**Kick-off: liquid cold plate for a server processor**

Our server customers are moving to 700 W processors that air no longer cools. They need a liquid-cooled plate that sits on the chip and connects to the rack's coolant loop. We plan 2,000 a year. It is a premium product: cooling and leak safety come before cost.

**Cooling**
- 700 W, with the chip's lid at most 30 K above the supply coolant.
- PG25 at 1 l/min and 32 °C, filtered to 50 microns. At most 0.34 bar lost, hose joints included.
- 3 bar working pressure, 9 bar proof. The coolant attacks aluminium.

**Fit**
- Lid 56 x 50 mm. Four M3 threads on 97 x 89 mm round its centre, their faces 1.3 mm below the lid's top.
- Two 3 mm guide pins, 104 mm apart and 27.5 mm behind the centre.
- Room: 125 mm wide, 60 mm behind the centre, 95 mm in front (hoses excepted) and 26 mm above the lid.
- Mass at most 1.5 kg, without coolant.
- 600 to 900 N on the lid, whoever tightens it.

**Service**
- Both hoses (6 mm bore, 11.5 mm outside) leave at the front. Each must connect and part by hand, with at most 70 N to connect and 0.02 ml spilt on parting.
- Supply and return must not connect crossed.
- A hand may put 100 N on a hose joint, down or outwards, without tipping the plate off the lid.
- No fastener may come loose over the board during a swap.
- A weep at a joint must be led past the board's edge, 70 mm in front of the centre.

We are a precision machining shop with hand assembly. This volume pays for no dies or moulds of its own.

## Design

**Where the 30 K goes**

At 1 l/min PG25 carries about 66 W/K, so 700 W warms it by 10.6 K. I judge the lid against the outlet coolant, the worst place, which leaves 19 K for the metal and the films.

A phase-change pad 0.2 mm thick, of 8 W/mK, takes 700 x 0.0002 / (8 x 0.0028) = 6 K. A 5 mm copper base over the fin area takes about 4 K. The fins may have 9 K.

Flow in narrow gaps is laminar, so the gap sets the heat transfer. Milled fins and gaps of 0.5 mm, 3.5 mm high, would need about 15 K. That makes 36 K in all and fails. Skived fins 0.25 mm thick with 0.25 mm gaps give 7.5 x 0.47 / 0.0005 = 7,100 W/m²K. With 100 fins, 44 mm long, there is 0.03 m² of wall at a fin efficiency of 0.65, or 140 W/K: 5 K. The total is 26 K. A 0.25 mm gap is also five times the filter's 50 microns.

If coolant ran from end to end, one edge of the chip would sit in coolant 10 K warmer than the other. I feed the middle of every channel through a slot and let it leave at both ends, so the coldest coolant meets the chip's centre. Friction in the channels is then under 0.01 bar.

**A body that skiving allows**

The skiving tool needs a free run, so nothing may stand beside the fins. The base is therefore a flat copper plate with the fins on top, and the cover holds the room round them: 62 x 54 mm and 4.2 mm high. A laser-cut stainless flow plate, 0.5 mm thick, lies on the fin tips. An O-ring round the inlet header presses it down and parts inlet from outlet.

Brazing the cover on would save screws and a seal. But the proof pressure bends the base: taken as a strip between seals, 0.9 x 58.6² / 8 = 386 N·mm per mm, or 93 MPa in 5 mm. Half-hard copper, which yields near 200 MPa, holds that, and copper softened in a furnace doesn't. So ten M3 screws draw the faces metal to metal, and a 1.15 mm groove squeezes a 1.5 mm cord by 23%. At 3 bar the lid force is 66.6 x 58.6 x 0.3 = 1.2 kN, or about 120 N a screw.

The cover is milled from copper plate. Aluminium is barred by the coolant, and copper on copper leaves no mixed pair along the main seal. Each millimetre of its 86 x 78 mm plan weighs 60 g, so I keep it low: 13 mm at the rim and 15.7 mm at the top.

**Getting two hoses out at the front**

Couplings standing on the cover would reach 20.9 + 28.5 = 49 mm above the lid, and there are 26. They must lie flat and point forward. Their ports need wells of 15.1 mm, which a 13 mm rim can't hold. Raising the whole cover to 17 mm would add more than 100 g and leave the fine port threads in copper. A separate port block, milled from stainless bar, carries them instead and bolts to the cover's front over two small O-rings.

With 100 N down on a plug, 30 mm from that seal face, the two M2.5 screws see 3,000 / 9 / 2 = 167 N each. Two flat stainless frame halves tie the block's wings to the brackets as well.

**Couplings that can't be crossed**

Two bought couplings of one size would accept each other's hose. I make our own profile and key it: the supply's mouth is 9.2 mm across and 2.7 mm deep, the return's 9.9 and 1.5. A crossed plug stops 1 mm short, and the latch can't close. The price is that spare hoses come only from us.

The spill limit settles the valves. Over an 8.5 mm bore, 0.02 ml is a gap of 0.35 mm, so any pocket between two ordinary valves is too much. Both halves shut flush. In the socket a sliding ring closes round a fixed stem, and in the plug a poppet closes the tip. Pushed together, they meet face on face.

Six 2 mm balls latch 0.5 mm deep in the plug's groove, under a spring-loaded sleeve that is pushed back 2.7 mm to part. At full depth the slider spring gives 23 N, the valve spring 11 N, and 3 bar on the nose 17 N. With seal friction I expect about 60 N.

Sockets, sleeves, sliders, stems and plugs are turned from stainless bar. The hose barb is part of the plug, so the crimped ferrule is the only hose joint. Under each line a bent stainless channel runs from the base's edge to 81 mm in front of the centre.

**The same load every time**

Plain screws would make the chip's load depend on the hand that tightens them. I use four shoulder screws that bottom on the host, each squeezing a spring from 14 to 11 mm. That gives about 190 N each and 760 N in all, or 0.27 MPa on the lid. At 63 N/mm, a height error of 0.2 mm changes a spring's load by 13 N.

The springs stand in cups in two milled, anodised aluminium brackets, which stay dry. Bracket bosses and two ground stainless posts pass the force to ears on the base. A clip keeps each screw captive, and undone it rises 3 mm, the length of its thread. Slots in the brackets take the guide pins.

**Order of assembly**

The cover lies on its back and takes both O-rings, the flow plate and the base; then it is turned over and screwed. The port block follows, then posts, brackets, frame halves, springs, shoulder screws and clips. Each socket is built on the bench and screwed into the block complete, by notches in its mouth. The hose lines plug in, the drip channels go on, and the pad comes last. Screws, clips, balls, O-rings, hose and pad are bought.

**Check against the brief**

- Lid at most 30 K over supply: met by calculation at 26 K for evenly spread heat; a chip with hot spots is to be tested.
- 0.34 bar: to be tested. I estimate 0.1 bar for each coupling.
- 3 bar working, 9 bar proof: to be tested. Over the header the cover is 4.7 mm thick and sees about 105 MPa at proof as a plain strip, so its plate must not be soft either.
- No aluminium in the coolant: met.
- Load of 600 to 900 N: 760 N nominal, and 0.2 mm of height error at all four springs shifts it by 50 N. Met if the springs' own load keeps within 11%, which their drawing must demand.
- Host threads and pins: met, with screws on 97 x 89 mm, shoulders ending 1.3 mm below the lid's top, and slots for pins 104 mm apart and 27.5 mm behind the centre.
- Room: met. 110 mm wide, 50 mm behind, 81 mm in front, 23 mm above the lid.
- Mass of 1.5 kg: estimated at 1.3 kg, to be weighed.
- No dies or moulds of its own: met; pieces are skived, milled, turned, laser-cut, bent or wound.
- 70 N to connect: to be tested, and the margin is small; above 70 N the slider spring must be softened.
- 0.02 ml spilt: to be tested; I estimate 0.01 ml.
- No crossing: met, both ways round.
- 100 N down on a joint: met for tipping. The resultant lies 100 x 69 / 860 = 8 mm from the centre, on a lid that reaches 25 mm. The far corner does lose its pressure, and about 200 N upward would tip the plate.
- 100 N outwards: met for tipping, as the pull acts 13.7 mm above the lid and moves the resultant 100 x 13.7 / 760 = 2 mm. On the latch, with springs and pressure about 150 N, or 25 N a ball; to be tested.
- No loose fasteners: met for the four screws that a swap undoes.
- Weep past 70 mm: the channel reaches 81 mm, but it lies level, so its draining is to be tested, and it must slope forward if water stays in it. Missed for the cover's seal: nothing leads its weep to the channels, so the base needs a gutter before release.
- Leak safety: missed for a full plate that heats up with its hoses off.

Two needs are missed, a path for the cover seal's weep and leak safety when unplugged, and two weak spots remain. The plate as modelled has no vent or relief valve: unplugged full, it relies on the room that the last slider leaves as it shuts, which I estimate is good for 30 K of warming. If the chip runs at 700 W with the hoses off, the 1.3 kg plate, mostly copper, warms that far in about 1.3 x 390 x 30 / 700 = 22 s, and then the trapped coolant can burst a seal and spray out hot. Before release the plate must get a relief valve that opens between 3 and 9 bar into a drip channel, is blanked off for the proof test, and is shown to open in time on a full, unplugged plate. Still to be worked out are a valve small enough that stays tight at 3 bar, where it taps the coolant, since the sockets fill their ports, and how its outlet reaches the channel. If a slider is pressed in while parted, the sleeve must be drawn back by hand to connect. And the floor of each port is only 0.9 mm thick.

design.py (build123d, millimetres) builds the pieces and their assembly, and ends with product, the parts list, where each made piece names the folder of its shop programs. Its other words: bodies: what moves as one, the first standing still; joins: how the copies of a body hold; joints: a tree, each at 0 in the pose drawn; stops: copies that meet at the end of a range; followers: pushed along until they touch; springs: their two ends; order: each copy with the way it comes from, and how far; show: about six seconds of the product at work; stands: false if it is held, hung or bolted down; mounted: what a wall, door or bench holds; prop: only held or worked on; hosted: borne by the machine named in part_of; part_of: the larger machine; yearly: how many are made in a year; spec: the ratings, loads, sizes and flows of such a product; tools: tool points with their payload. Part 1 of 2:

FILE: design.py
"""Copper liquid cold plate for a server processor: skived split-flow fins and two keyed dry-break couplings."""
from math import cos, radians, sin, sqrt

from build123d import *


# Processor and pad
CHIP_W, CHIP_L, CHIP_H, SUBSTRATE_H, PAD_T = 56, 50, 4.3, 1.5, 0.2

# Base and fins, of half-hard copper
BASE_T, EAR_W, EAR_R = 5, 9, 3.2
FIN_T, FIN_PITCH, FIN_H, FIN_L, FINS = 0.25, 0.5, 3.5, 44, 100

COVER_W, COVER_L, COVER_R = 86, 78, 7
RIM_H, STEP_H, TERRACE_H, TOP_H, POCKET_H, SEAT_H = 13, 13.8, 14.5, 15.7, 12, 12.5
STEP_W, STEP_L, STEP_R, STEP_FILLET = 82, 75, 5.5, 1.6
TOP_X, TOP_FRONT, TOP_REAR, TOP_R, KEY_X, KEY_Y, TONGUE_X, TONGUE_Y = 38.5, -35, 24.5, 1.8, 21, -29, 5.5, 32
NOTCH_Y, NOTCH_R, FRONT_NOTCH_X, REAR_NOTCH_X = 20.5, 4, 27.5, 22.5
TERRACE_X, TERRACE_Y, RECESS_X, RECESS_Y = 25.5, 29, 28, 34
POCKET_X, POCKET_Y, POCKET_W, POCKET_L, POCKET_R = 34.5, 29.4, 10, 13.8, 3.5
EDGE, BLEND, SEAT_D = 0.4, 1, 6.4
CORNER, MID_Y, SIDE_X, SIDE_YS = 33, 34, 39.5, (12, -16)
M3, M3_CORE, M3_CLEAR, M25, M25_CORE, M25_CLEAR = 3, 2.5, 3.4, 2.5, 2.05, 2.9

# Coolant spaces, flow plate and seal grooves
ROOM_W, ROOM_L, ROOM_R, ROOM_H = 62, 54, 5, 4.2
HEADER_L, HEADER_W, HEADER_H, RISER_Y, PASSAGE_D = 48, 5, 11, -24, 4.5
CORD, GROOVE_W, GROOVE_OFF, GROOVE_H, SLOT_GROOVE_H = 1.5, 2.2, 2.3, 1.15, 1
FLOW_T, JET_W, SCALLOP_X, SCALLOP_Y, PLAY = 0.5, 3, 24, 18, 0.2
SMALL_CORD, GLAND_H, GLAND_D = 1, 0.8, 7

# Port block; z points outward from its rear face, and y = 0 is level with the ports
PORT_X, PORT_H, BOLT_X, BOLT_UP = 16.5, 8.5, 5.3, 1.5
BLOCK_W, BLOCK_H, BLOCK_D, BLOCK_T, BLOCK_R, CROWN_X, CROWN_RAMP, CROWN_H = 54, 17, 11.5, 5, 4.5, 15, 2, 0.6
PANEL_TOP, PANEL_D, PANEL_R, LAND_R, MARK_AT, MARK_D = 7, 0.5, 1.1, 8.6, (24.6, 4.8), 1.2
BEZEL_D, BEZEL_H, WELL_D = 16.6, 0.8, 15.1
BOSS_R, NECK_X, NECK_TOP, NECK_BOTTOM, NECK_R, WING_X = 6.8, 22.8, 4.5, -7.5, 1.6, 30
BOLT_TAP, BOLT_DRILL, TIE_TAP, TIE_DRILL = 6, 7.5, 5.5, 7
PORT_M, PORT_CORE, PORT_PITCH = 12, 11.25, 0.75  # port thread M12 x 0.75
WELL_H, PORT_TAP, PORT_DEPTH, PORT_GLAND_D, WAY_D = 2.5, 9.4, 10.6, 14.2, 5

# Frame, brackets and sprung screws; the right side is drawn
FRAME_T, FRAME_X, FRAME_REAR, FRAME_CUT, FRAME_R = 1.5, 55, 32, 3, 0.8
SLOT_X, SLOT_FRONT, SLOT_REAR, SLOT_R, GUIDE_X, GUIDE_Y, GUIDE_W = 49, -28, 12, 1.5, 52, 27.5, 4
MOUNT_X, MOUNT_Y, POST_X, POST_Y, TIE_X, TIE_Y = 48.5, 44.5, 37.5, 21.5, 27.3, -42.5
POST_W, POST_H, POST_CUT, LUG_W, LUG_T, LUG_R, TAB_BACK = 10.6, 7.5, 2, 11, 2.5, 3, 1.5
MOUNT_HEAD_D, MOUNT_HEAD_H, MOUNT_FLANGE_T = 6.6, 2.1, 0.6
RIB_W, RIB_R, CUP_D, CUP_BORE, CUP_DROP, CUP_FLOOR, PIN_SLOT_W = 3, 2.2, 10, 8.3, 2, 1, 3.2
SHOULDER_D, SHOULDER_L, THREAD_L, CLIP_D, CLIP_T, LIFT = 4, 16.5, 3, 3.2, 0.6, 3  # undone, a screw lifts clear of its thread
LOAD_SPRING = dict(wire=1.6, outer=8, active_coils=4, free_length=14, fitted_length=11)  # all springs have ground ends; 190 N each

# Drip channels; lengths run forward from the base's edge
CHANNEL_W, CHANNEL_T, CHANNEL_H, CHANNEL_L, CHANNEL_STEP, CHANNEL_STEP_AT, CHANNEL_NOSE = 12, 0.8, 4.8, 42, 0.6, 26, 2.4
TAB_W, TAB_L, TAB_HOLE = 8.8, 8, 4  # under the base

# Coupling, of the maker's own profile, and hose; stations are measured outward from the block's face
SLEEVE_D, SLEEVE_FROM, RING_D, RING_FROM, RING_TO, BAND, BAND_GAP, TRAVEL = 14.8, 1.2, 16.2, 5.5, 9.9, 0.6, 0.5, 2.7
SEAM_D, SEAM_AT, GRIP_D, SLEEVE_TO, MOUTH, BREAK = 13.8, 11.2, 14.5, 14.2, 14.4, 0.3
RIDGE_D, RIDGE_FROM, RIDGE_TO, GRIP_TO = 15.9, 14.9, 18.5, 19.5
FERRULE_D, FERRULE_FROM, FERRULE_TO = 13.2, 19.8, 28.5
MODULE, RAMP = 0.3, 0.7  # the grips' serration is straight throughout, at the finest module of a hob
HOSE_D, HOSE_BORE, HOSE_R, HOSE_BEND, HOSE_ROLL, HOSE_RUN = 11.5, 6, 82, 21, 24, 10
BRAIDS, BRAID_PITCH, BRAID_H = 10, 1.6, 0.55

# Socket and latch
STUB_L, THREAD_END, RELIEF_D, RELIEF_L, FLANGE_D, HUB_D, HUB_TO, BARREL_D = 10.5, -8.3, 10.9, 1.2, 14.9, 13.5, 2, 11.4
NOTCHES, NOTCH_W, NOTCH_H = 6, 2, 1
BALL_D, BALL_AT, BALL_R, BALL_OUT, BALL_HOLE, BALL_ANGLES, LATCH_D, LATCH_W = 2, 10.5, 4.7, 0.55, 2.1, range(30, 360, 60), 7.3, 1
LIP_HOLE, BALL_DEPTH, DRILL_POINT = 1.85, 1.4, 118
SKIRT_BORE, LAND_D, LAND_FROM, LAND_TO, RELEASE_D = 13.6, 11.5, 9.5, 12, 12.7
STOP_WIRE, STOP_BORE, STOP_ARC, STOP_GROOVE_W = 0.6, 10.8, 330, 0.7
SUPPLY_KEY, RETURN_KEY, KEY_PLAY = (9.2, 2.7), (9.9, 1.5), 0.1  # diameter and depth of the mouth: a crossed plug stops short and can't latch

# Flush-face valves
NOSE_BORE, VALVE_BORE, RUN, STROKE, FACES_AT, LEAD_IN = 8.5, 4, 0.06, 8.2, 11, 0.2
SEAL_AT, SEAL_W, SEAL_GROOVE_D, VALVE_GROOVE_D, THROAT_L = 8.3, 1.2, 10.1, 5.6, 2.1
CHAMBER_D, SEAT_AT, SLIDER_D, SLIDER_L, SLIDER_BORE = 9.2, 7.2, 9.1, 5.6, 7.3
HEAD_L, HEAD_RAMP, STEM_D, SPIGOT_D, SPIGOT_L, FOOT_D, FOOT_T, PRESS = 4.8, 0.5, 2, 5.3, 0.7, 9.6, 1, 0.03
FOOT_HOLES, FOOT_HOLE_D, FOOT_HOLE_R = 4, 1.8, 2
PLUG_BORE, VANES, VANE_D, VANE_T, VANE_L, VANE_R = 5.4, 3, 5.25, 0.8, 4, 1.1

# Hose barb and crimp
LIP_D, LIP_T, COLLAR_D, COLLAR_T, CRIMP_D, BITE_D, OPEN_D = 9, 0.8, 10.5, 0.7, 10.9, 10.3, 11.8
BARB_D, BARB_ROOT, BARB_GAP, BARB_LAND, BARB_PITCH, BARBS = 7.4, 6.6, 0.8, 0.2, 2.4, 3
TAIL_TO, TAIL_TAPER, RIM_D, RIM_BORE, RIM_T = 32, 1.6, 6.2, 4.1, 0.45

NOSE_D, HEAD_D, NOSE_TIP = NOSE_BORE - RUN, VALVE_BORE - RUN, FACES_AT - STROKE
FOOT_AT, VANES_AT, RIM_AT = FOOT_T - STUB_L, FACES_AT + THROAT_L, TAIL_TO - RIM_T
SLEEVE_SPRING = dict(wire=0.8, outer=13.2, active_coils=2.5, free_length=17, fitted_length=LAND_FROM - HUB_TO)
SLIDER_SPRING = dict(wire=0.8, outer=7.1, active_coils=9, free_length=24.6, fitted_length=NOSE_TIP - THROAT_L - FOOT_AT)
VALVE_SPRING = dict(wire=0.6, outer=5.2, active_coils=17, free_length=30.5, fitted_length=RIM_AT - VANES_AT - VANE_L)

HALF_W, HALF_L = COVER_W / 2, COVER_L / 2
FACE_Y, NECK_D = -HALF_L - BLOCK_D, BLOCK_D - BLOCK_T
Z_BASE = CHIP_H + PAD_T
Z_SPLIT = Z_BASE + BASE_T
Z_PORT, Z_FRAME = Z_SPLIT + PORT_H, Z_SPLIT + POST_H + LUG_T
Z_CUP = Z_SPLIT - CUP_DROP + CUP_FLOOR
Z_HEAD, Z_CLIP = Z_CUP + LOAD_SPRING["fitted_length"], Z_SPLIT - CUP_DROP - LIFT - CLIP_T
WING_TOP = Z_FRAME - Z_PORT
FLANGE_TO, STOP_R = SLEEVE_FROM - TRAVEL, (STOP_BORE + STOP_WIRE) / 2
STOP_AT = LAND_TO + STOP_WIRE / sqrt(2) + STOP_R - LAND_D / 2  # the ring lies on the sleeve's ramp
COLLAR_AT, HOSE_AT = FERRULE_FROM + LIP_T, FERRULE_FROM + LIP_T + COLLAR_T
SIDES = (-1, 1)
CORNER_SCREWS = [(i * CORNER, j * CORNER) for i in SIDES for j in SIDES]
RIM_SEATS = [(0, j * MID_Y, j * 90) for j in SIDES] + [(i * SIDE_X, y, 90 - 90 * i) for i in SIDES for y in SIDE_YS]
RIM_SCREWS = [seat[:2] for seat in RIM_SEATS]
POSTS, CUPS = [(POST_X, -MOUNT_Y), (MOUNT_X, POST_Y)], [(MOUNT_X, j * MOUNT_Y) for j in SIDES]
FRAME_SCREWS, MOUNTS = ([(i * x, y) for i in SIDES for x, y in spots] for spots in (POSTS, CUPS))
PORTS, BOLTS = [(i * PORT_X, 0) for i in SIDES], [(i * BOLT_X, BOLT_UP) for i in SIDES]
CHANNEL_SCREWS = [(i * PORT_X, TAB_HOLE - HALF_L) for i in SIDES]
BARB_GROOVES = [HOSE_AT + k * BARB_PITCH for k in range(BARBS)]
UP = (Align.CENTER, Align.CENTER, Align.MIN)


def level(z):
    return Plane.XY.offset(z)


def both_sides(right):
    return right + [(-x, y) for x, y in reversed(right)]


def corners(sketch, *points):
    return [sketch.vertices().sort_by_distance((*p, 0))[0] for p in points]


def turned(outside, inside=()):
    """A round piece about z, from its outer and inner profiles of (diameter, station)."""
    inside = inside or [(0, outside[0][1]), (0, outside[-1][1])]
    with BuildPart() as part:
        with BuildSketch(Plane.XZ):
            Polygon(*[(d / 2, z) for d, z in outside + inside[::-1]], align=None)
        revolve(axis=Axis.Z)
    return part.part


def groove(d, root, start, end):
    return [(d, start), (root, start), (root, end), (d, end)]


def teeth(d):
    return round(d / MODULE) - 2


def serration(d, start, end):
    """The gaps of a grip's fine straight teeth, to be subtracted."""
    depth = 2.25 * MODULE
    with BuildPart() as gaps:
        with BuildSketch(level(start)):
            with PolarLocations(d / 2 - depth / 2, teeth(d), start_angle=180 / teeth(d)):
                Trapezoid(2.45 * MODULE, depth, 70, rotation=90)
        extrude(amount=end - start)
    return gaps.part


def tier(outline, top, soften, size):
    """One level of the cover, with its top edges broken."""
    with BuildPart() as part:
        extrude(outline.sketch, top, dir=(0, 0, 1))
        soften(part.faces().sort_by(Axis.Z)[-1].edges(), size)
    return part.part


with BuildSketch() as RIM:
    RectangleRounded(COVER_W, COVER_L, COVER_R)
with BuildSketch() as POCKETS:
    with GridLocations(2 * POCKET_X, 2 * POCKET_Y, 2, 2):
        RectangleRounded(POCKET_W, POCKET_L, POCKET_R)
with BuildSketch() as STEP:
    RectangleRounded(STEP_W, STEP_L, STEP_R)
    with Locations((0, RECESS_Y + STEP_R)):
        Rectangle(2 * RECESS_X, 2 * STEP_R, mode=Mode.SUBTRACT)
    fillet(corners(STEP, *both_sides([(RECESS_X, RECESS_Y), (RECESS_X, STEP_L / 2)])), STEP_FILLET)
    add(POCKETS.sketch, mode=Mode.SUBTRACT)
with BuildSketch() as TERRACE:
    with Locations((0, NOTCH_Y)):
        RectangleRounded(2 * TERRACE_X, 2 * (TERRACE_Y - NOTCH_Y), TOP_R)
with BuildSketch() as TOP:
    outline = both_sides([(FRONT_NOTCH_X, -NOTCH_Y), (TOP_X, -NOTCH_Y), (TOP_X, NOTCH_Y), (REAR_NOTCH_X, NOTCH_Y),
                          (REAR_NOTCH_X, TOP_REAR), (TONGUE_X, TOP_REAR), (TONGUE_X, TONGUE_Y)])
    outline += [(-FRONT_NOTCH_X, TOP_FRONT), (KEY_X, TOP_FRONT), (KEY_X, KEY_Y), (FRONT_NOTCH_X, KEY_Y)]
    Polygon(*outline, align=None)
    notches = both_sides(outline[:1])
    fillet(corners(TOP, *notches), NOTCH_R)
    fillet(corners(TOP, *[p for p in outline if p not in notches]), TOP_R)
with BuildSketch() as SEATS:
    with Locations([Location((x, y), angle) * Pos(SEAT_D / 2, 0) for x, y, angle in RIM_SEATS]):
        SlotCenterToCenter(SEAT_D, SEAT_D)
with BuildSketch() as ROOM:
    RectangleRounded(ROOM_W, ROOM_L, ROOM_R)
with BuildSketch() as HEADER:
    SlotOverall(HEADER_L, HEADER_W)


def make_cover():
    with BuildPart() as cover:
        add(tier(RIM, RIM_H, chamfer, EDGE))
        add(tier(STEP, STEP_H, chamfer, EDGE))
        add(tier(TERRACE, TERRACE_H, chamfer, EDGE))
        add(tier(TOP, TOP_H, fillet, BLEND))
        for recess, floor in ((POCKETS, POCKET_H), (SEATS, SEAT_H)):
            extrude(recess.sketch.moved(Pos(0, 0, floor)), TOP_H, mode=Mode.SUBTRACT)
        with Locations(CORNER_SCREWS + RIM_SCREWS):
            Hole(M3_CLEAR / 2)
        # Fin room, inlet header, outlet riser and the two seal grooves
        extrude(ROOM.sketch, ROOM_H, mode=Mode.SUBTRACT)
        extrude(HEADER.sketch, HEADER_H, mode=Mode.SUBTRACT)
        with Locations((PORT_X, RISER_Y)):
            Cylinder(HEADER_W / 2, HEADER_H, align=UP, mode=Mode.SUBTRACT)
        for inside, floor in ((ROOM, GROOVE_H), (HEADER, ROOM_H + SLOT_GROOVE_H)):
            with BuildSketch():
                offset(inside.sketch, GROOVE_OFF + GROOVE_W / 2)
                offset(inside.sketch, GROOVE_OFF - GROOVE_W / 2, mode=Mode.SUBTRACT)
            extrude(amount=floor, mode=Mode.SUBTRACT)
        # The inlet runs over the flow plate to the header, the outlet to the riser
        for x, end in ((-PORT_X, 0), (PORT_X, RISER_Y)):
            with Locations(Plane.XZ.offset(HALF_L) * Pos(x, PORT_H)):
                CounterBoreHole(PASSAGE_D / 2, GLAND_D / 2, GLAND_H, HALF_L + end)
        with Locations([Plane.XZ.offset(HALF_L) * Pos(x, PORT_H + y) for x, y in BOLTS]):
            CounterBoreHole(M25_CORE / 2, M25 / 2, BOLT_TAP, BOLT_DRILL)
    return cover.part


def make_base():  # z = 0 is the seal face
    front, side = -MOUNT_Y - EAR_W / 2, MOUNT_X + EAR_W / 2
    ears = both_sides([(POST_X - EAR_W / 2, -HALF_L), (POST_X - EAR_W / 2, front), (HALF_W, front), (HALF_W, POST_Y - EAR_W / 2),
                       (side, POST_Y - EAR_W / 2), (side, POST_Y + EAR_W / 2), (HALF_W, POST_Y + EAR_W / 2), (HALF_W, HALF_L)])
    with BuildPart() as base:
        with BuildSketch() as plan:
            Polygon(*ears, align=None)
            fillet(plan.vertices().group_by(Axis.Y)[-1], COVER_R)
            fillet(corners(plan, *[p for p in ears if p[1] < HALF_L]), EAR_R)
            with Locations(CORNER_SCREWS + RIM_SCREWS + FRAME_SCREWS + CHANNEL_SCREWS):
                Circle(M3 / 2, mode=Mode.SUBTRACT)
        extrude(amount=-BASE_T)
        with GridLocations(FIN_PITCH, 0, FINS, 1):
            Box(FIN_T, FIN_L, FIN_H, align=UP)
    return base.part


def make_flow_plate():  # the slot feeds the middle of each channel, the scallops let it out
    edge = ROOM_L / 2 - PLAY
    radius = (SCALLOP_X**2 + (edge - SCALLOP_Y) ** 2) / (2 * (edge - SCALLOP_Y))
    with BuildPart() as plate:
        with BuildSketch():
            offset(ROOM.sketch, -PLAY)
            with GridLocations(0, 2 * (SCALLOP_Y + radius), 1, 2):
                Circle(radius, mode=Mode.SUBTRACT)
            SlotOverall(FINS * FIN_PITCH, JET_W, mode=Mode.SUBTRACT)
        extrude(amount=FLOW_T)
    return plate.part


with BuildSketch() as BLOCK_FACE:
    half, crown = BLOCK_H / 2, BLOCK_H / 2 + CROWN_H
    Polygon(*both_sides([(BLOCK_W / 2, -crown), (BLOCK_W / 2, crown), (CROWN_X, crown), (CROWN_X - CROWN_RAMP, half)]), align=None)
    fillet(corners(BLOCK_FACE, *both_sides([(BLOCK_W / 2, crown)])), BLOCK_R)
    fillet(BLOCK_FACE.vertices().group_by(Axis.Y)[0], BLEND)
with BuildSketch() as PANEL:
    with Locations((0, PANEL_TOP)):
        Rectangle(2 * PORT_X, BLOCK_H + PANEL_TOP, align=(Align.CENTER, Align.MAX))
    with Locations(PORTS):
        Circle(LAND_R, mode=Mode.SUBTRACT)
    fillet(PANEL.vertices().group_by(Axis.Y)[-1], PANEL_R)
with BuildSketch() as NECK:
    Polygon(*both_sides([(WING_X, NECK_BOTTOM), (WING_X, WING_TOP), (NECK_X, WING_TOP), (NECK_X, NECK_TOP)]), align=None)
    fillet(corners(NECK, *both_sides([(NECK_X, WING_TOP)])), NECK_R)


def make_port_block():
    with BuildPart() as block:
        extrude(BLOCK_FACE.sketch.moved(Pos(0, 0, NECK_D)), BLOCK_T, dir=(0, 0, 1))
        chamfer(block.faces().sort_by(Axis.Z)[-1].edges(), EDGE)
        extrude(PANEL.sketch.moved(Pos(0, 0, BLOCK_D)), PANEL_D, dir=(0, 0, -1), mode=Mode.SUBTRACT)
        extrude(NECK.sketch, NECK_D, dir=(0, 0, 1))
        with Locations(PORTS):  # the bosses run to the seal face and close the ports' floors
            Cylinder(BOSS_R, NECK_D, align=UP)
        with Locations(level(BLOCK_D)), Locations(PORTS):
            Cylinder(BEZEL_D / 2, BEZEL_H, align=UP)
        chamfer(block.edges().group_by(Axis.Z)[-1], EDGE)
        with Locations(level(BLOCK_D - WELL_H)), Locations(PORTS):  # the sleeves slide back into these wells
            Cylinder(WELL_D / 2, WELL_H + BEZEL_H, align=UP, mode=Mode.SUBTRACT)
        with Locations(level(BLOCK_D)):
            with Locations(PORTS):
                CounterBoreHole(PORT_M / 2, PORT_GLAND_D / 2, WELL_H + GLAND_H, PORT_TAP)
                CounterBoreHole(WAY_D / 2, PORT_CORE / 2, PORT_DEPTH, BLOCK_D)
            with Locations(BOLTS):
                Hole(M25_CLEAR / 2, BLOCK_D)
            with Locations(MARK_AT):  # marks the return port
                Hole(MARK_D / 2, PANEL_D)
        with Locations([Location((i * TIE_X, WING_TOP, -HALF_L - TIE_Y), (-90, 0, 0)) for i in SIDES]):
            CounterBoreHole(M3_CORE / 2, M3 / 2, TIE_TAP, TIE_DRILL)
    return block.part


def pin_slot(width):  # round the host's guide pin of 3
    with BuildSketch() as slot:
        with Locations((FRAME_X, GUIDE_Y)):
            SlotCenterToCenter(2 * (FRAME_X - GUIDE_X), width)
    return slot.sketch


def make_frame():  # one side, turned over for the other; arm and front strip lie in one plane
    inner, back, flank = NECK_X + NECK_R, -HALF_L - NECK_D + PLAY, BLOCK_W / 2 + PLAY
    with BuildPart() as frame:
        with BuildSketch() as plan:
            Polygon((inner, back), (flank, back), (flank, FACE_Y), (HALF_W, FACE_Y), (HALF_W, -HALF_L),
                    (FRAME_X, -HALF_L), (FRAME_X, FRAME_REAR), (inner, FRAME_REAR), align=None)
            chamfer(corners(plan, (HALF_W, FACE_Y), (FRAME_X, -HALF_L)), FRAME_CUT)
            offset(RIM.sketch, PLAY, mode=Mode.SUBTRACT)
            with Locations((0, (SLOT_FRONT + SLOT_REAR) / 2)):
                RectangleRounded(2 * SLOT_X, SLOT_REAR - SLOT_FRONT, SLOT_R, mode=Mode.SUBTRACT)
            add(pin_slot(GUIDE_W), mode=Mode.SUBTRACT)
            fillet(corners(plan, (HALF_W, -HALF_L), (FRAME_X, FRAME_REAR), (inner, back)), FRAME_R)
            with Locations(POSTS + [(TIE_X, TIE_Y)]):
                Circle(M3_CLEAR / 2, mode=Mode.SUBTRACT)
        extrude(amount=FRAME_T)
    return frame.part


def make_corner_post():
    with BuildPart() as post:
        with BuildSketch() as plan:
            Rectangle(POST_W, POST_W)
            chamfer(corners(plan, (POST_W, -POST_W)), POST_CUT)
            fillet(plan.vertices(), FRAME_R)
            Circle(M3_CLEAR / 2, mode=Mode.SUBTRACT)
        extrude(amount=POST_H)
    return post.part

with BuildSketch() as LUGS:
    inner, outer, end, tab = HALF_W + PLAY, MOUNT_X + LUG_W / 2, MOUNT_Y + LUG_W / 2, POST_X - POST_W / 2
    spine, bays = MOUNT_X + CUP_D / 2 - RIB_W, (POST_Y - LUG_W / 2, SLOT_FRONT - PLAY)
    Polygon((tab, -end + TAB_BACK), (inner - TAB_BACK, -end + TAB_BACK), (inner, -end), (outer, -end), (outer, end), (inner, end),
            (inner, bays[0]), (spine, bays[0]), (spine, bays[1]), (inner, bays[1]), (inner, -HALF_L - PLAY), (tab, -HALF_L - PLAY), align=None)
    fillet(corners(LUGS, (outer, -end), (outer, end), (inner, end)), LUG_R)
    fillet(corners(LUGS, (spine, bays[0]), (spine, bays[1]), (inner, -HALF_L), (inner - TAB_BACK, -end + TAB_BACK)), RIB_R)

with BuildSketch() as RIB:  # it passes outside the frame's slot and inside the guide pin
    for side, start, end in ((1, -MOUNT_Y, POST_Y), (-1, POST_Y, MOUNT_Y)):
        with Locations((MOUNT_X + side * (CUP_D - RIB_W) / 2, (start + end) / 2)):
            Rectangle(RIB_W, end - start)
    with Locations(CUPS + POSTS[1:]):
        Circle(CUP_D / 2)
    fillet([v for v in RIB.vertices() if abs(v.X - MOUNT_X) < RIB_W], RIB_R)


def make_right_bracket():
    with BuildPart() as bracket:
        extrude(LUGS.sketch.moved(Pos(0, 0, POST_H)), LUG_T, dir=(0, 0, 1))
        chamfer(bracket.faces().sort_by(Axis.Z)[-1].edges(), BREAK)
        extrude(pin_slot(PIN_SLOT_W), POST_H + LUG_T, dir=(0, 0, 1), mode=Mode.SUBTRACT)
        extrude(RIB.sketch, POST_H, dir=(0, 0, 1))
        with Locations(level(-CUP_DROP)), Locations(CUPS):
            Cylinder(CUP_D / 2, CUP_DROP, align=UP)
        with Locations(level(POST_H + LUG_T)):
            with Locations(POSTS):
                Hole(M3_CLEAR / 2)
            with Locations(CUPS):  # the load springs stand in these cups
                CounterBoreHole(SHOULDER_D / 2 + PLAY, CUP_BORE / 2, Z_FRAME - Z_CUP)
    return bracket.part


def make_left_bracket():
    return mirror(make_right_bracket(), Plane.YZ)


# A wall of the drip channel, as (length, height)
CHANNEL_WALL = [(0, CHANNEL_H), (CHANNEL_STEP_AT, CHANNEL_H), (CHANNEL_STEP_AT + CHANNEL_STEP, CHANNEL_H - CHANNEL_STEP),
                (CHANNEL_L - CHANNEL_NOSE, CHANNEL_H - CHANNEL_STEP), (CHANNEL_L, CHANNEL_H - CHANNEL_STEP - CHANNEL_NOSE)]


def make_drip_channel():
    with BuildPart() as channel:
        with BuildSketch(Plane.XZ):
            with Locations((0, CHANNEL_H)):
                RectangleRounded(CHANNEL_W, 2 * CHANNEL_H, 2 * CHANNEL_T)
                RectangleRounded(CHANNEL_W - 2 * CHANNEL_T, 2 * (CHANNEL_H - CHANNEL_T), CHANNEL_T, mode=Mode.SUBTRACT)
        extrude(amount=CHANNEL_L)
        with BuildSketch(Plane.YZ):
            Polygon(*[(-y, z) for y, z in CHANNEL_WALL], (-CHANNEL_L, 0), (0, 0), align=None)
        extrude(amount=CHANNEL_W, both=True, mode=Mode.INTERSECT)
        with BuildSketch() as tab:
            Rectangle(TAB_W, TAB_L, align=(Align.CENTER, Align.MIN))
            fillet(tab.vertices().group_by(Axis.Y)[-1], BLEND)
            with Locations((0, TAB_HOLE)):
                Circle(M3_CLEAR / 2, mode=Mode.SUBTRACT)
        extrude(amount=CHANNEL_T)
    return channel.part


def seal_groove(bore, root, at):
    return groove(bore, root, at - SEAL_W / 2, at + SEAL_W / 2)


def keyed(bore, d, depth):
    """The step at the coupling's mouth by which supply and return differ."""
    return [(bore, MOUTH - depth), (d, MOUTH - depth + (d - bore) / 2), (d, MOUTH)]


def seat(d):
    """A point of the cone on which the slider stops."""
    return d, SEAT_AT - (d - NOSE_BORE) / 2


# Turned profiles run from the block toward the hose, and lie as coupled
STOP_GROOVE = (STOP_AT + STOP_WIRE / 2 - STOP_GROOVE_W, STOP_AT + STOP_WIRE / 2)
SOCKET_OUT = [(RELIEF_D, -STUB_L), (RELIEF_D, THREAD_END), (PORT_M, THREAD_END + (PORT_M - RELIEF_D) / 2),
              *groove(PORT_M, RELIEF_D, -WELL_H - RELIEF_L, -WELL_H)[:3], (FLANGE_D, -WELL_H), (FLANGE_D, FLANGE_TO), (HUB_D, FLANGE_TO), (HUB_D, HUB_TO),
              (BARREL_D, HUB_TO), *groove(BARREL_D, STOP_BORE, *STOP_GROOVE), (BARREL_D, MOUTH - BREAK), (BARREL_D - 2 * BREAK, MOUTH)]


def socket_in(key):
    return [(FOOT_D, -STUB_L), (FOOT_D, FOOT_AT), (CHAMBER_D, FOOT_AT), seat(CHAMBER_D), seat(NOSE_BORE),
            *seal_groove(NOSE_BORE, SEAL_GROOVE_D, SEAL_AT), *keyed(NOSE_BORE, *key)]


def make_socket(key=SUPPLY_KEY):  # goes in complete, by a castle key in its notches, at 2 N m with thread locker
    with BuildPart() as socket:
        add(turned(SOCKET_OUT, socket_in(key)))
        for angle in BALL_ANGLES:  # each seat ends in a conical lip that keeps its ball out of the bore
            with Locations(Rot(0, 0, angle) * Location((BARREL_D / 2 - BALL_DEPTH, 0, BALL_AT), (0, 90, 0))):
                CounterSinkHole(LIP_HOLE / 2, BALL_HOLE / 2, BALL_D, DRILL_POINT)
        with Locations(level(MOUTH - NOTCH_H)), PolarLocations(BARREL_D / 2, NOTCHES):
            Box(BARREL_D / 2, NOTCH_W, NOTCH_H, align=UP, mode=Mode.SUBTRACT)
    return socket.part


def make_return_socket():
    return make_socket(RETURN_KEY)


HEAD_AT = FACES_AT - HEAD_L
STEM_HEAD = [(HEAD_D - 2 * BREAK, HEAD_AT - HEAD_RAMP), (HEAD_D, HEAD_AT), (HEAD_D, FACES_AT - LEAD_IN), (HEAD_D - 2 * LEAD_IN, FACES_AT)]
STEM_FOOT = [(FOOT_D + PRESS, -STUB_L), (FOOT_D + PRESS, FOOT_AT), (SPIGOT_D, FOOT_AT), (SPIGOT_D, FOOT_AT + SPIGOT_L)]


def make_stem():  # its head plugs the slider, and pushes the poppet open; the port's floor backs its foot
    with BuildPart() as stem:
        add(turned([*STEM_FOOT, (STEM_D, FOOT_AT + SPIGOT_L), (STEM_D, HEAD_AT - HEAD_RAMP), *STEM_HEAD]))
        with Locations(level(FOOT_AT + SPIGOT_L)), PolarLocations(FOOT_HOLE_R, FOOT_HOLES):
            Hole(FOOT_HOLE_D / 2, FOOT_T + SPIGOT_L)
    return stem.part


SLIDER_OUT = [(SLIDER_D, NOSE_TIP - SLIDER_L), *[(d, z - STROKE) for d, z in (seat(SLIDER_D), seat(NOSE_D))],
              (NOSE_D, NOSE_TIP - LEAD_IN), (NOSE_D - 2 * LEAD_IN, NOSE_TIP)]
SLIDER_IN = [(SLIDER_BORE, NOSE_TIP - SLIDER_L), (SLIDER_BORE, NOSE_TIP - THROAT_L), (VALVE_BORE, NOSE_TIP - THROAT_L),
             *seal_groove(VALVE_BORE, VALVE_GROOVE_D, NOSE_TIP - THROAT_L / 2), (VALVE_BORE, NOSE_TIP)]


def make_slider():  # follows the plug out, shuts the socket flush with the stem, and holds the balls out for the next plug
    return turned(SLIDER_OUT, SLIDER_IN)


BAND_GAPS = [RING_FROM + BAND, RING_TO - BAND - BAND_GAP]
SLEEVE_OUT = [(SLEEVE_D, SLEEVE_FROM), (SLEEVE_D, RING_FROM - RAMP), (RING_D, RING_FROM),
              *[p for z in BAND_GAPS for p in groove(RING_D, SLEEVE_D, z, z + BAND_GAP)], (RING_D, RING_TO), (SLEEVE_D, RING_TO + RAMP),
              *groove(SLEEVE_D, SEAM_D, SEAM_AT, SEAM_AT + BAND_GAP)[:3], (GRIP_D, SEAM_AT + BAND_GAP), (GRIP_D, SLEEVE_TO - BREAK), (GRIP_D - 2 * BREAK, SLEEVE_TO)]
SLEEVE_IN = [(SKIRT_BORE, SLEEVE_FROM), (SKIRT_BORE, LAND_FROM), (LAND_D, LAND_FROM), (LAND_D, LAND_TO),
             (RELEASE_D, LAND_TO + (RELEASE_D - LAND_D) / 2), (RELEASE_D, SLEEVE_TO)]


def make_sleeve():  # guided on the socket's hub and barrel
    with BuildPart() as sleeve:
        add(turned(SLEEVE_OUT, SLEEVE_IN))
        add(serration(RING_D, RING_FROM - RAMP, RING_TO + RAMP), mode=Mode.SUBTRACT)
    return sleeve.part


FLANK = (NOSE_D - LATCH_D) / 2
LATCH = [(NOSE_D, BALL_AT - LATCH_W / 2 - FLANK), (LATCH_D, BALL_AT - LATCH_W / 2), (LATCH_D, BALL_AT + LATCH_W / 2), (NOSE_D, BALL_AT + LATCH_W / 2 + FLANK)]
TAIL_OUT = [(GRIP_D - 2 * BREAK, GRIP_TO), (LIP_D, GRIP_TO), (LIP_D, COLLAR_AT), (COLLAR_D, COLLAR_AT), (COLLAR_D, HOSE_AT),
            *[p for z in BARB_GROOVES for p in (*groove(BARB_D, BARB_ROOT, z, z + BARB_GAP)[1:], (BARB_D, z + BARB_GAP + BARB_LAND))],
            (BARB_ROOT, HOSE_AT + BARBS * BARB_PITCH), (BARB_ROOT, TAIL_TO - TAIL_TAPER), (RIM_D, RIM_AT)]
PLUG_IN = [(VALVE_BORE, NOSE_TIP), *seal_groove(VALVE_BORE, VALVE_GROOVE_D, NOSE_TIP + THROAT_L / 2),
           (VALVE_BORE, NOSE_TIP + THROAT_L), (PLUG_BORE, NOSE_TIP + THROAT_L), (PLUG_BORE, RIM_AT)]
ROLLED_RIM = [(RIM_D - 2 * RIM_T, TAIL_TO), (RIM_BORE, TAIL_TO), (RIM_BORE, RIM_AT)]


def plug_out(key):
    return [(NOSE_D - 2 * LEAD_IN, NOSE_TIP), (NOSE_D, NOSE_TIP + LEAD_IN), *LATCH, *keyed(NOSE_D, *(size - KEY_PLAY for size in key)),
            (GRIP_D, MOUTH), (RIDGE_D, RIDGE_FROM), (RIDGE_D, RIDGE_TO), *TAIL_OUT]


def make_plug(key=SUPPLY_KEY, rim=ROLLED_RIM):  # one piece with its hose barb, whose rim is rolled in over the valve spring
    with BuildPart() as plug:
        add(turned(plug_out(key) + rim, PLUG_IN))
        add(serration(RIDGE_D, MOUTH, GRIP_TO), mode=Mode.SUBTRACT)
    return plug.part


def make_return_plug():
    return make_plug(RETURN_KEY)


POPPET_HEAD = [(HEAD_D - 2 * LEAD_IN, FACES_AT), (HEAD_D, FACES_AT + LEAD_IN), (HEAD_D, VANES_AT)]
with BuildSketch() as STAR:
    with PolarLocations(VANE_D / 2, VANES):
        Rectangle(VANE_D, VANE_T)
    fillet(STAR.vertices().sort_by_distance((0, 0, 0))[:VANES], VANE_R)
    Circle(VANE_D / 2, mode=Mode.INTERSECT)
FLUTES_AT = VANES_AT - BREAK


def make_poppet():  # shuts the plug flush with its tip; the vanes guide it and let the coolant by
    with BuildPart() as poppet:
        add(turned(POPPET_HEAD + [(VANE_D, VANES_AT), (VANE_D, VANES_AT + VANE_L)]))
        with BuildSketch(level(FLUTES_AT)):
            Circle(PLUG_BORE / 2)
            add(STAR.sketch, mode=Mode.SUBTRACT)
        extrude(amount=2 * VANE_L, mode=Mode.SUBTRACT)
    return poppet.part


FERRULE_OUT = [(FERRULE_D - 2 * BREAK, FERRULE_FROM), (FERRULE_D, FERRULE_FROM + BREAK), (FERRULE_D, FERRULE_TO - EDGE), (FERRULE_D - 2 * EDGE, FERRULE_TO)]
FERRULE_IN = [(LIP_D, FERRULE_FROM), (LIP_D, COLLAR_AT), (CRIMP_D, COLLAR_AT), *[p for z in BARB_GROOVES[1:] for p in groove(CRIMP_D, BITE_D, z, z + BARB_GAP)],
              (CRIMP_D, FERRULE_TO - BREAK), (CRIMP_D + 2 * BREAK, FERRULE_TO)]


def make_ferrule():  # as crimped; its ribs bite the braid between the barbs, and its lip closes behind the plug's collar
    return turned(FERRULE_OUT, FERRULE_IN)


with BuildLine(Plane.XZ) as HOSE_PATH:  # the run on to the manifold
    run = Line((0, HOSE_AT), (0, FERRULE_TO + 1))
    for turn in (-HOSE_BEND, HOSE_BEND):
        run = JernArc(run @ 1, run % 1, HOSE_R, turn)
    Line(run @ 1, run @ 1 + (run % 1) * HOSE_RUN)


def make_hose():
    """The braid is a diamond weave: its crowns and hollows change places from row to row."""
    path = HOSE_PATH.wire()
    rows = round(path.length / BRAID_PITCH)
    with BuildPart() as hose:
        for row in range(rows + 1):
            free = (path @ (row / rows)).Z > FERRULE_TO and row < rows
            with BuildSketch(Plane(path @ (row / rows), x_dir=Vector(0, 1, 0), z_dir=path % (row / rows))):
                with BuildLine():
                    Spline([Vector(HOSE_D / 2 - BRAID_H * free * ((row + k) % 2), 0).rotate(Axis.Z, 180 * k / BRAIDS) for k in range(2 * BRAIDS)], periodic=True)
                make_face()
        loft(ruled=True)
        with BuildSketch(level(HOSE_AT)):
            Circle(HOSE_BORE / 2)
        sweep(path=path, mode=Mode.SUBTRACT)
    return hose.part


def ring(bore, outer, length):
    return turned([(outer, 0), (outer, length)], [(bore, 0), (bore, length)])


def coil(wire, outer, fitted_length, **_):
    return ring(outer - 2 * wire, outer, fitted_length)


def make_load_spring():
    return coil(**LOAD_SPRING)


def make_sleeve_spring():
    return coil(**SLEEVE_SPRING)


def make_slider_spring():
    return coil(**SLIDER_SPRING)


def make_valve_spring():
    return coil(**VALVE_SPRING)


def o_ring(bore, cord):
    return Torus((bore + cord) / 2, cord / 2)


def laid_o_ring(inside):
    """An O-ring as it lies in the groove round a room."""
    path = offset(inside.sketch, GROOVE_OFF).wire()
    with BuildPart() as seal:
        with BuildSketch(Plane(path @ 0, z_dir=path % 0)):
            Circle(CORD / 2)
        sweep(path=path)
    return seal.part


def screw(shank, head_d, head_h, top_d, side_h, key=0):
    """A screw on the profile of its shank, with a hexagon socket or, without a key, a cross recess."""
    with BuildPart() as part:
        add(turned(shank + [(head_d, 0), (head_d, side_h), (top_d, head_h)]))
        fillet(part.edges().filter_by(GeomType.CIRCLE).group_by(Axis.Z)[-2], (head_d - top_d) / 3)
        with BuildSketch(level(head_h)):
            if key:
                RegularPolygon(key / 2, 6, major_radius=False)
            for angle in () if key else (0, 90):
                Rectangle(top_d - PLAY, top_d / 4, rotation=angle)
        extrude(amount=-0.6 * head_h, mode=Mode.SUBTRACT)
    return part.part


def plain(d, length):
    return [(d, -length), (d, 0)]


def make_mounting_screw():  # M3 into the host's backplate, where its shoulder bottoms
    clip = Z_CLIP - Z_HEAD
    shank = [(M3, -SHOULDER_L - THREAD_L), (M3, -SHOULDER_L), (SHOULDER_D, -SHOULDER_L),
             *groove(SHOULDER_D, CLIP_D, clip, clip + CLIP_T + 0.05), (SHOULDER_D, 0)]
    with BuildPart() as bolt:
        add(screw(shank, MOUNT_HEAD_D, MOUNT_HEAD_H, 3.6, 1, key=2))
        Cylinder(LOAD_SPRING["outer"] / 2, MOUNT_FLANGE_T, align=UP)
    return bolt.part


def open_ring(bore, outer, thickness, gap):
    with BuildPart() as clip:
        add(ring(bore, outer, thickness))
        Box(outer, gap, thickness, align=(Align.MIN, Align.CENTER, Align.MIN), mode=Mode.SUBTRACT)
    return clip.part


def make_stop_ring():  # the sleeve's ramp presses it into its groove
    with BuildPart() as stop_ring:
        with BuildSketch(Plane.XZ), Locations((STOP_R, 0)):
            Circle(STOP_WIRE / 2)
        revolve(axis=Axis.Z, revolution_arc=STOP_ARC)
    return stop_ring.part


def make_processor():
    with BuildPart() as chip:
        Box(ROOM_W, CHIP_L + 6, SUBSTRATE_H, align=UP)
        Box(CHIP_W, CHIP_L, CHIP_H, align=UP)
    return chip.part


BLOCK_AT = Location((0, -HALF_L, Z_PORT), (90, 0, 0))
COUPLINGS = [BLOCK_AT * Pos(x, y, BLOCK_D) for x, y in PORTS]
HOSES = [at * Rot(0, 0, 90 + i * (90 + HOSE_ROLL)) for i, at in zip(SIDES, COUPLINGS)]

if __name__ == "__main__":
    frame, post, hose = make_frame(), make_corner_post(), make_hose()
    sleeve, stem, slider, poppet, channel = make_sleeve(), make_stem(), make_slider(), make_poppet(), make_drip_channel()
    cover_screw, block_screw = screw(plain(M3, 16), 5.6, 2.4, 3.4, 1.5), screw(plain(M25, 16), 4.5, 2.5, 4, 2.25, key=2)
    frame_screw, tie_screw, channel_screw = (screw(plain(M3, length), 5.7, 1.65, 2.8, 0.6, key=2) for length in (16, 6, 5))
    assembly = Compound(children=[
        Pos(0, 0, Z_SPLIT) * make_base(),  # Base-1
        Pos(0, 0, Z_SPLIT) * make_cover(),  # Cover-1
        Pos(0, 0, Z_SPLIT + FIN_H) * make_flow_plate(),  # Flow plate-1
        Pos(0, 0, Z_SPLIT + GROOVE_H / 2) * laid_o_ring(ROOM),  # Cover O-ring-1
        Pos(0, 0, Z_SPLIT + (FIN_H + FLOW_T + ROOM_H + SLOT_GROOVE_H) / 2) * laid_o_ring(HEADER),  # Slot O-ring-1
        *[Pos(*p, Z_SPLIT + (POCKET_H if p in CORNER_SCREWS else SEAT_H)) * cover_screw for p in CORNER_SCREWS + RIM_SCREWS],  # Cover screw
        BLOCK_AT * make_port_block(),  # Port block-1
        *[BLOCK_AT * Pos(*p, -GLAND_H / 2) * o_ring(5, SMALL_CORD) for p in PORTS],  # Block O-ring
        *[BLOCK_AT * Pos(*p, BLOCK_D - PANEL_D) * block_screw for p in BOLTS],  # Block screw
        *[Location((i * POST_X, -MOUNT_Y, Z_SPLIT), 45 * (i - 1)) * post for i in SIDES],  # Corner post
        Pos(0, 0, Z_SPLIT) * make_left_bracket(),  # Left bracket-1
        Pos(0, 0, Z_SPLIT) * make_right_bracket(),  # Right bracket-1

        Location((0, 0, Z_FRAME + FRAME_T), (0, 180, 0)) * frame,  # Frame-1
        Pos(0, 0, Z_FRAME) * frame,  # Frame-2
        *[Pos(*p, Z_FRAME + FRAME_T) * frame_screw for p in FRAME_SCREWS],  # Frame screw
        *[Pos(i * TIE_X, TIE_Y, Z_FRAME + FRAME_T) * tie_screw for i in SIDES],  # Tie screw
        *[Pos(*p, Z_CUP) * make_load_spring() for p in MOUNTS],  # Load spring

        *[Pos(*p, Z_HEAD) * make_mounting_screw() for p in MOUNTS],  # Mounting screw
        *[Location((x, y, Z_CLIP), 180 * (x > 0)) * open_ring(CLIP_D, 7, CLIP_T, 2.7) for x, y in MOUNTS],  # Clip
        *[Pos(x, -HALF_L, Z_BASE - CHANNEL_T) * channel for x, _ in CHANNEL_SCREWS],  # Drip channel
        *[Location((*p, Z_BASE - CHANNEL_T), (180, 0, 0)) * channel_screw for p in CHANNEL_SCREWS],  # Channel screw
        COUPLINGS[0] * make_socket(),  # Socket-1
        COUPLINGS[1] * make_return_socket(),  # Return socket-1
        *[at * Pos(0, 0, -WELL_H - GLAND_H / 2) * o_ring(PORT_M, SMALL_CORD) for at in COUPLINGS],  # Port O-ring
        *[at * Pos(0, 0, SEAL_AT) * o_ring(NOSE_BORE, SMALL_CORD) for at in COUPLINGS],  # Socket O-ring
        *[at * stem for at in COUPLINGS],  # Stem
        *[at * slider for at in COUPLINGS],  # Slider
        *[at * Pos(0, 0, FOOT_AT) * make_slider_spring() for at in COUPLINGS],  # Slider spring
        *[at * Rot(0, 0, a) * Pos(BALL_R, 0, BALL_AT) * Sphere(BALL_D / 2) for at in COUPLINGS for a in BALL_ANGLES],  # Ball
        *[at * Pos(0, 0, HUB_TO) * make_sleeve_spring() for at in COUPLINGS],  # Sleeve spring
        *[at * sleeve for at in COUPLINGS],  # Sleeve
        *[at * Pos(0, 0, STOP_AT) * make_stop_ring() for at in COUPLINGS],  # Stop ring
        COUPLINGS[0] * make_plug(),  # Plug-1
        COUPLINGS[1] * make_return_plug(),  # Return plug-1
        *[at * poppet for at in COUPLINGS],  # Poppet
        *[at * Pos(0, 0, NOSE_TIP + i * THROAT_L / 2) * o_ring(VALVE_BORE, SMALL_CORD) for at in COUPLINGS for i in SIDES],  # Valve O-ring
        *[at * Pos(0, 0, VANES_AT + VANE_L) * make_valve_spring() for at in COUPLINGS],  # Valve spring
        *[at * make_ferrule() for at in COUPLINGS],  # Ferrule
        *[at * hose for at in HOSES],  # Hose
        Pos(0, 0, CHIP_H) * Box(CHIP_W, CHIP_L, PAD_T, align=UP),  # Thermal pad-1
        Pos(0, 0, 0) * make_processor(),  # Processor-1
    ])


def made(name, material, finish, **more):
    return {name: {"folder": name.lower().replace(" ", "_"), "material": material, "finish": finish, **more}}


def thread(male, d, pitch, start, end):
    return {"male": male, "d": d, "pitch": pitch, "from": start, "to": end}


def copies(name, *numbers):
    return [f"{name}-{n}" for n in numbers]


def put(way, travel, *names, **more):
    return {"put": list(names), "from": way, "travel": travel, **more}


def spot(at, z):
    return list((at * Pos(0, 0, z)).position)


def slide(name, on, at, axis, travel, **more):
    return {"name": name, "type": "slide", "on": on, "moves": name, "at": at, "axis": axis, "range": [0, travel], **more}


def stop(joint, at, *between):
    return {"joint": joint, "at": at, "between": list(between)}


ABOVE, BELOW, FRONT, REAR = [0, 0, 1], [0, 0, -1], [0, -1, 0], [0, 1, 0]
STEEL, EPDM = "stainless steel 304", {"material": "rubber EPDM", "finish": "black rubber"}
A2 = {"material": STEEL, "finish": "stainless steel"}
LINES, SOCKETS, PLUGS, PULL = ("supply", "return"), ("Socket", "Return socket"), ("Plug", "Return plug"), 16
SPRING_WIRE, STUB = "stainless spring steel 301", [thread(True, PORT_M, PORT_PITCH, [0, 0, -WELL_H - RELIEF_L], [0, 0, THREAD_END])]
bodies, joins, joints, stops, followers, springs, mounting, coupling = {"plate": []}, [], [], [], [], [], [], []

for n, (x, y) in enumerate(MOUNTS, 1):
    name, bolt, clip, spring = f"screw {n}", f"Mounting screw-{n}", f"Clip-{n}", f"Load spring-{n}"
    bodies[name] = [bolt, clip]
    joins.append([clip, bolt, "snap"])
    joints.append(slide(name, "plate", [x, y, Z_HEAD], ABOVE, LIFT))  # it turns as it rises, and at 0 bottoms on the host
    stops.append(stop(name, LIFT, clip, "Left bracket-1" if x < 0 else "Right bracket-1"))
    springs.append({"copy": spring, "from": ["plate", [x, y, Z_CUP]], "to": [name, [x, y, Z_HEAD]]})
    mounting += [put(ABOVE, 15, spring), put(ABOVE, 25, bolt), put([x / MOUNT_X, 0, 0], 12, clip)]

for n, (line, at) in enumerate(zip(LINES, COUPLINGS), 1):
    socket, plug, seals = f"{SOCKETS[n - 1]}-1", f"{PLUGS[n - 1]}-1", copies("Valve O-ring", 2 * n - 1, 2 * n)
    sleeve, stem, slider, poppet, ferrule, hose = (f"{piece}-{n}" for piece in ("Sleeve", "Stem", "Slider", "Poppet", "Ferrule", "Hose"))
    latch, line_end, socket_valve, plug_valve = (f"{line} {part}" for part in ("sleeve", "plug", "slider", "poppet"))
    bodies |= {latch: [sleeve], line_end: [plug, seals[1], f"Valve spring-{n}", ferrule, hose], socket_valve: [slider, seals[0]], plug_valve: [poppet]}
    joins += [[f"Stop ring-{n}", socket, "snap"], [stem, socket, "press"], [ferrule, hose, "crimp"], [hose, plug, "crimp"]]
    # Sleeve and plug also swivel, all six balls hold the plug, and the valves' 0 is where the latched plug holds them
    joints += [slide(latch, "plate", spot(at, LAND_TO), REAR, TRAVEL),
               slide(line_end, "plate", spot(at, BALL_AT), FRONT, PULL, comes_out=True, after={latch: TRAVEL}, holds_by=[f"Ball-{n * len(BALL_ANGLES)}", plug]),
               slide(socket_valve, "plate", spot(at, NOSE_TIP), FRONT, STROKE), slide(plug_valve, line_end, spot(at, VANES_AT), REAR, STROKE)]
    stops += [stop(latch, 0, sleeve, f"Stop ring-{n}"), stop(latch, TRAVEL, sleeve, socket), stop(line_end, 0, plug, socket),
              stop(socket_valve, STROKE, slider, socket), stop(plug_valve, STROKE, poppet, plug)]
    followers += [{"joint": socket_valve, "between": [slider, plug], "toward": 1}, {"joint": plug_valve, "between": [poppet, stem], "toward": 1}]
    springs += [{"copy": f"Sleeve spring-{n}", "from": ["plate", spot(at, HUB_TO)], "to": [latch, spot(at, LAND_FROM)]},
                {"copy": f"Slider spring-{n}", "from": ["plate", spot(at, FOOT_AT)], "to": [socket_valve, spot(at, NOSE_TIP - THROAT_L)]},
                {"copy": f"Valve spring-{n}", "from": [line_end, spot(at, RIM_AT)], "to": [plug_valve, spot(at, VANES_AT + VANE_L)]}]
    balls, unlatched = [], {sleeve: [0, TRAVEL, 0]}
    for k, angle in enumerate(BALL_ANGLES, 1 + (n - 1) * len(BALL_ANGLES)):
        outward = [cos(radians(angle)), 0, sin(radians(angle))]
        bodies[f"ball {k}"] = [f"Ball-{k}"]
        joints.append(slide(f"ball {k}", "plate", spot(at, BALL_AT), outward, BALL_OUT, after={latch: TRAVEL}))
        followers.append({"joint": f"ball {k}", "between": [f"Ball-{k}", plug, slider], "toward": -1})  # the sleeve's ramp presses it in
        balls.append(put(outward, 6, f"Ball-{k}"))
        unlatched[f"Ball-{k}"] = [BALL_OUT * v for v in outward]
    coupling += [
        {"group": socket_valve, "steps": [{"put": [slider]}, put(FRONT, 4, seals[0])]},
        {"group": f"{line} socket", "steps": [
            {"put": [socket]}, put(FRONT, 10, f"Socket O-ring-{n}"),
            put(REAR, 15, f"@{socket_valve}"), put(REAR, 12, f"Slider spring-{n}"), put(REAR, 24, stem),
            *balls, put(FRONT, 14, f"Sleeve spring-{n}"), put(FRONT, 14, sleeve), {"put": [f"Stop ring-{n}"], "in_place": "opened"}]},
        put(FRONT, 10, f"Port O-ring-{n}"), put(FRONT, 14, f"@{line} socket"),
        {"group": f"{line} line", "steps": [
            {"put": [plug]}, put(REAR, 4, seals[1]), put(FRONT, 24, poppet), put(FRONT, 18, f"Valve spring-{n}"), put(FRONT, 14, ferrule), put(FRONT, 12, hose)]},
        put(FRONT, PULL, f"@{line} line", aside=unlatched)]

product = {
    "name": "Copper CPU liquid cold plate",
    "yearly": 2000,
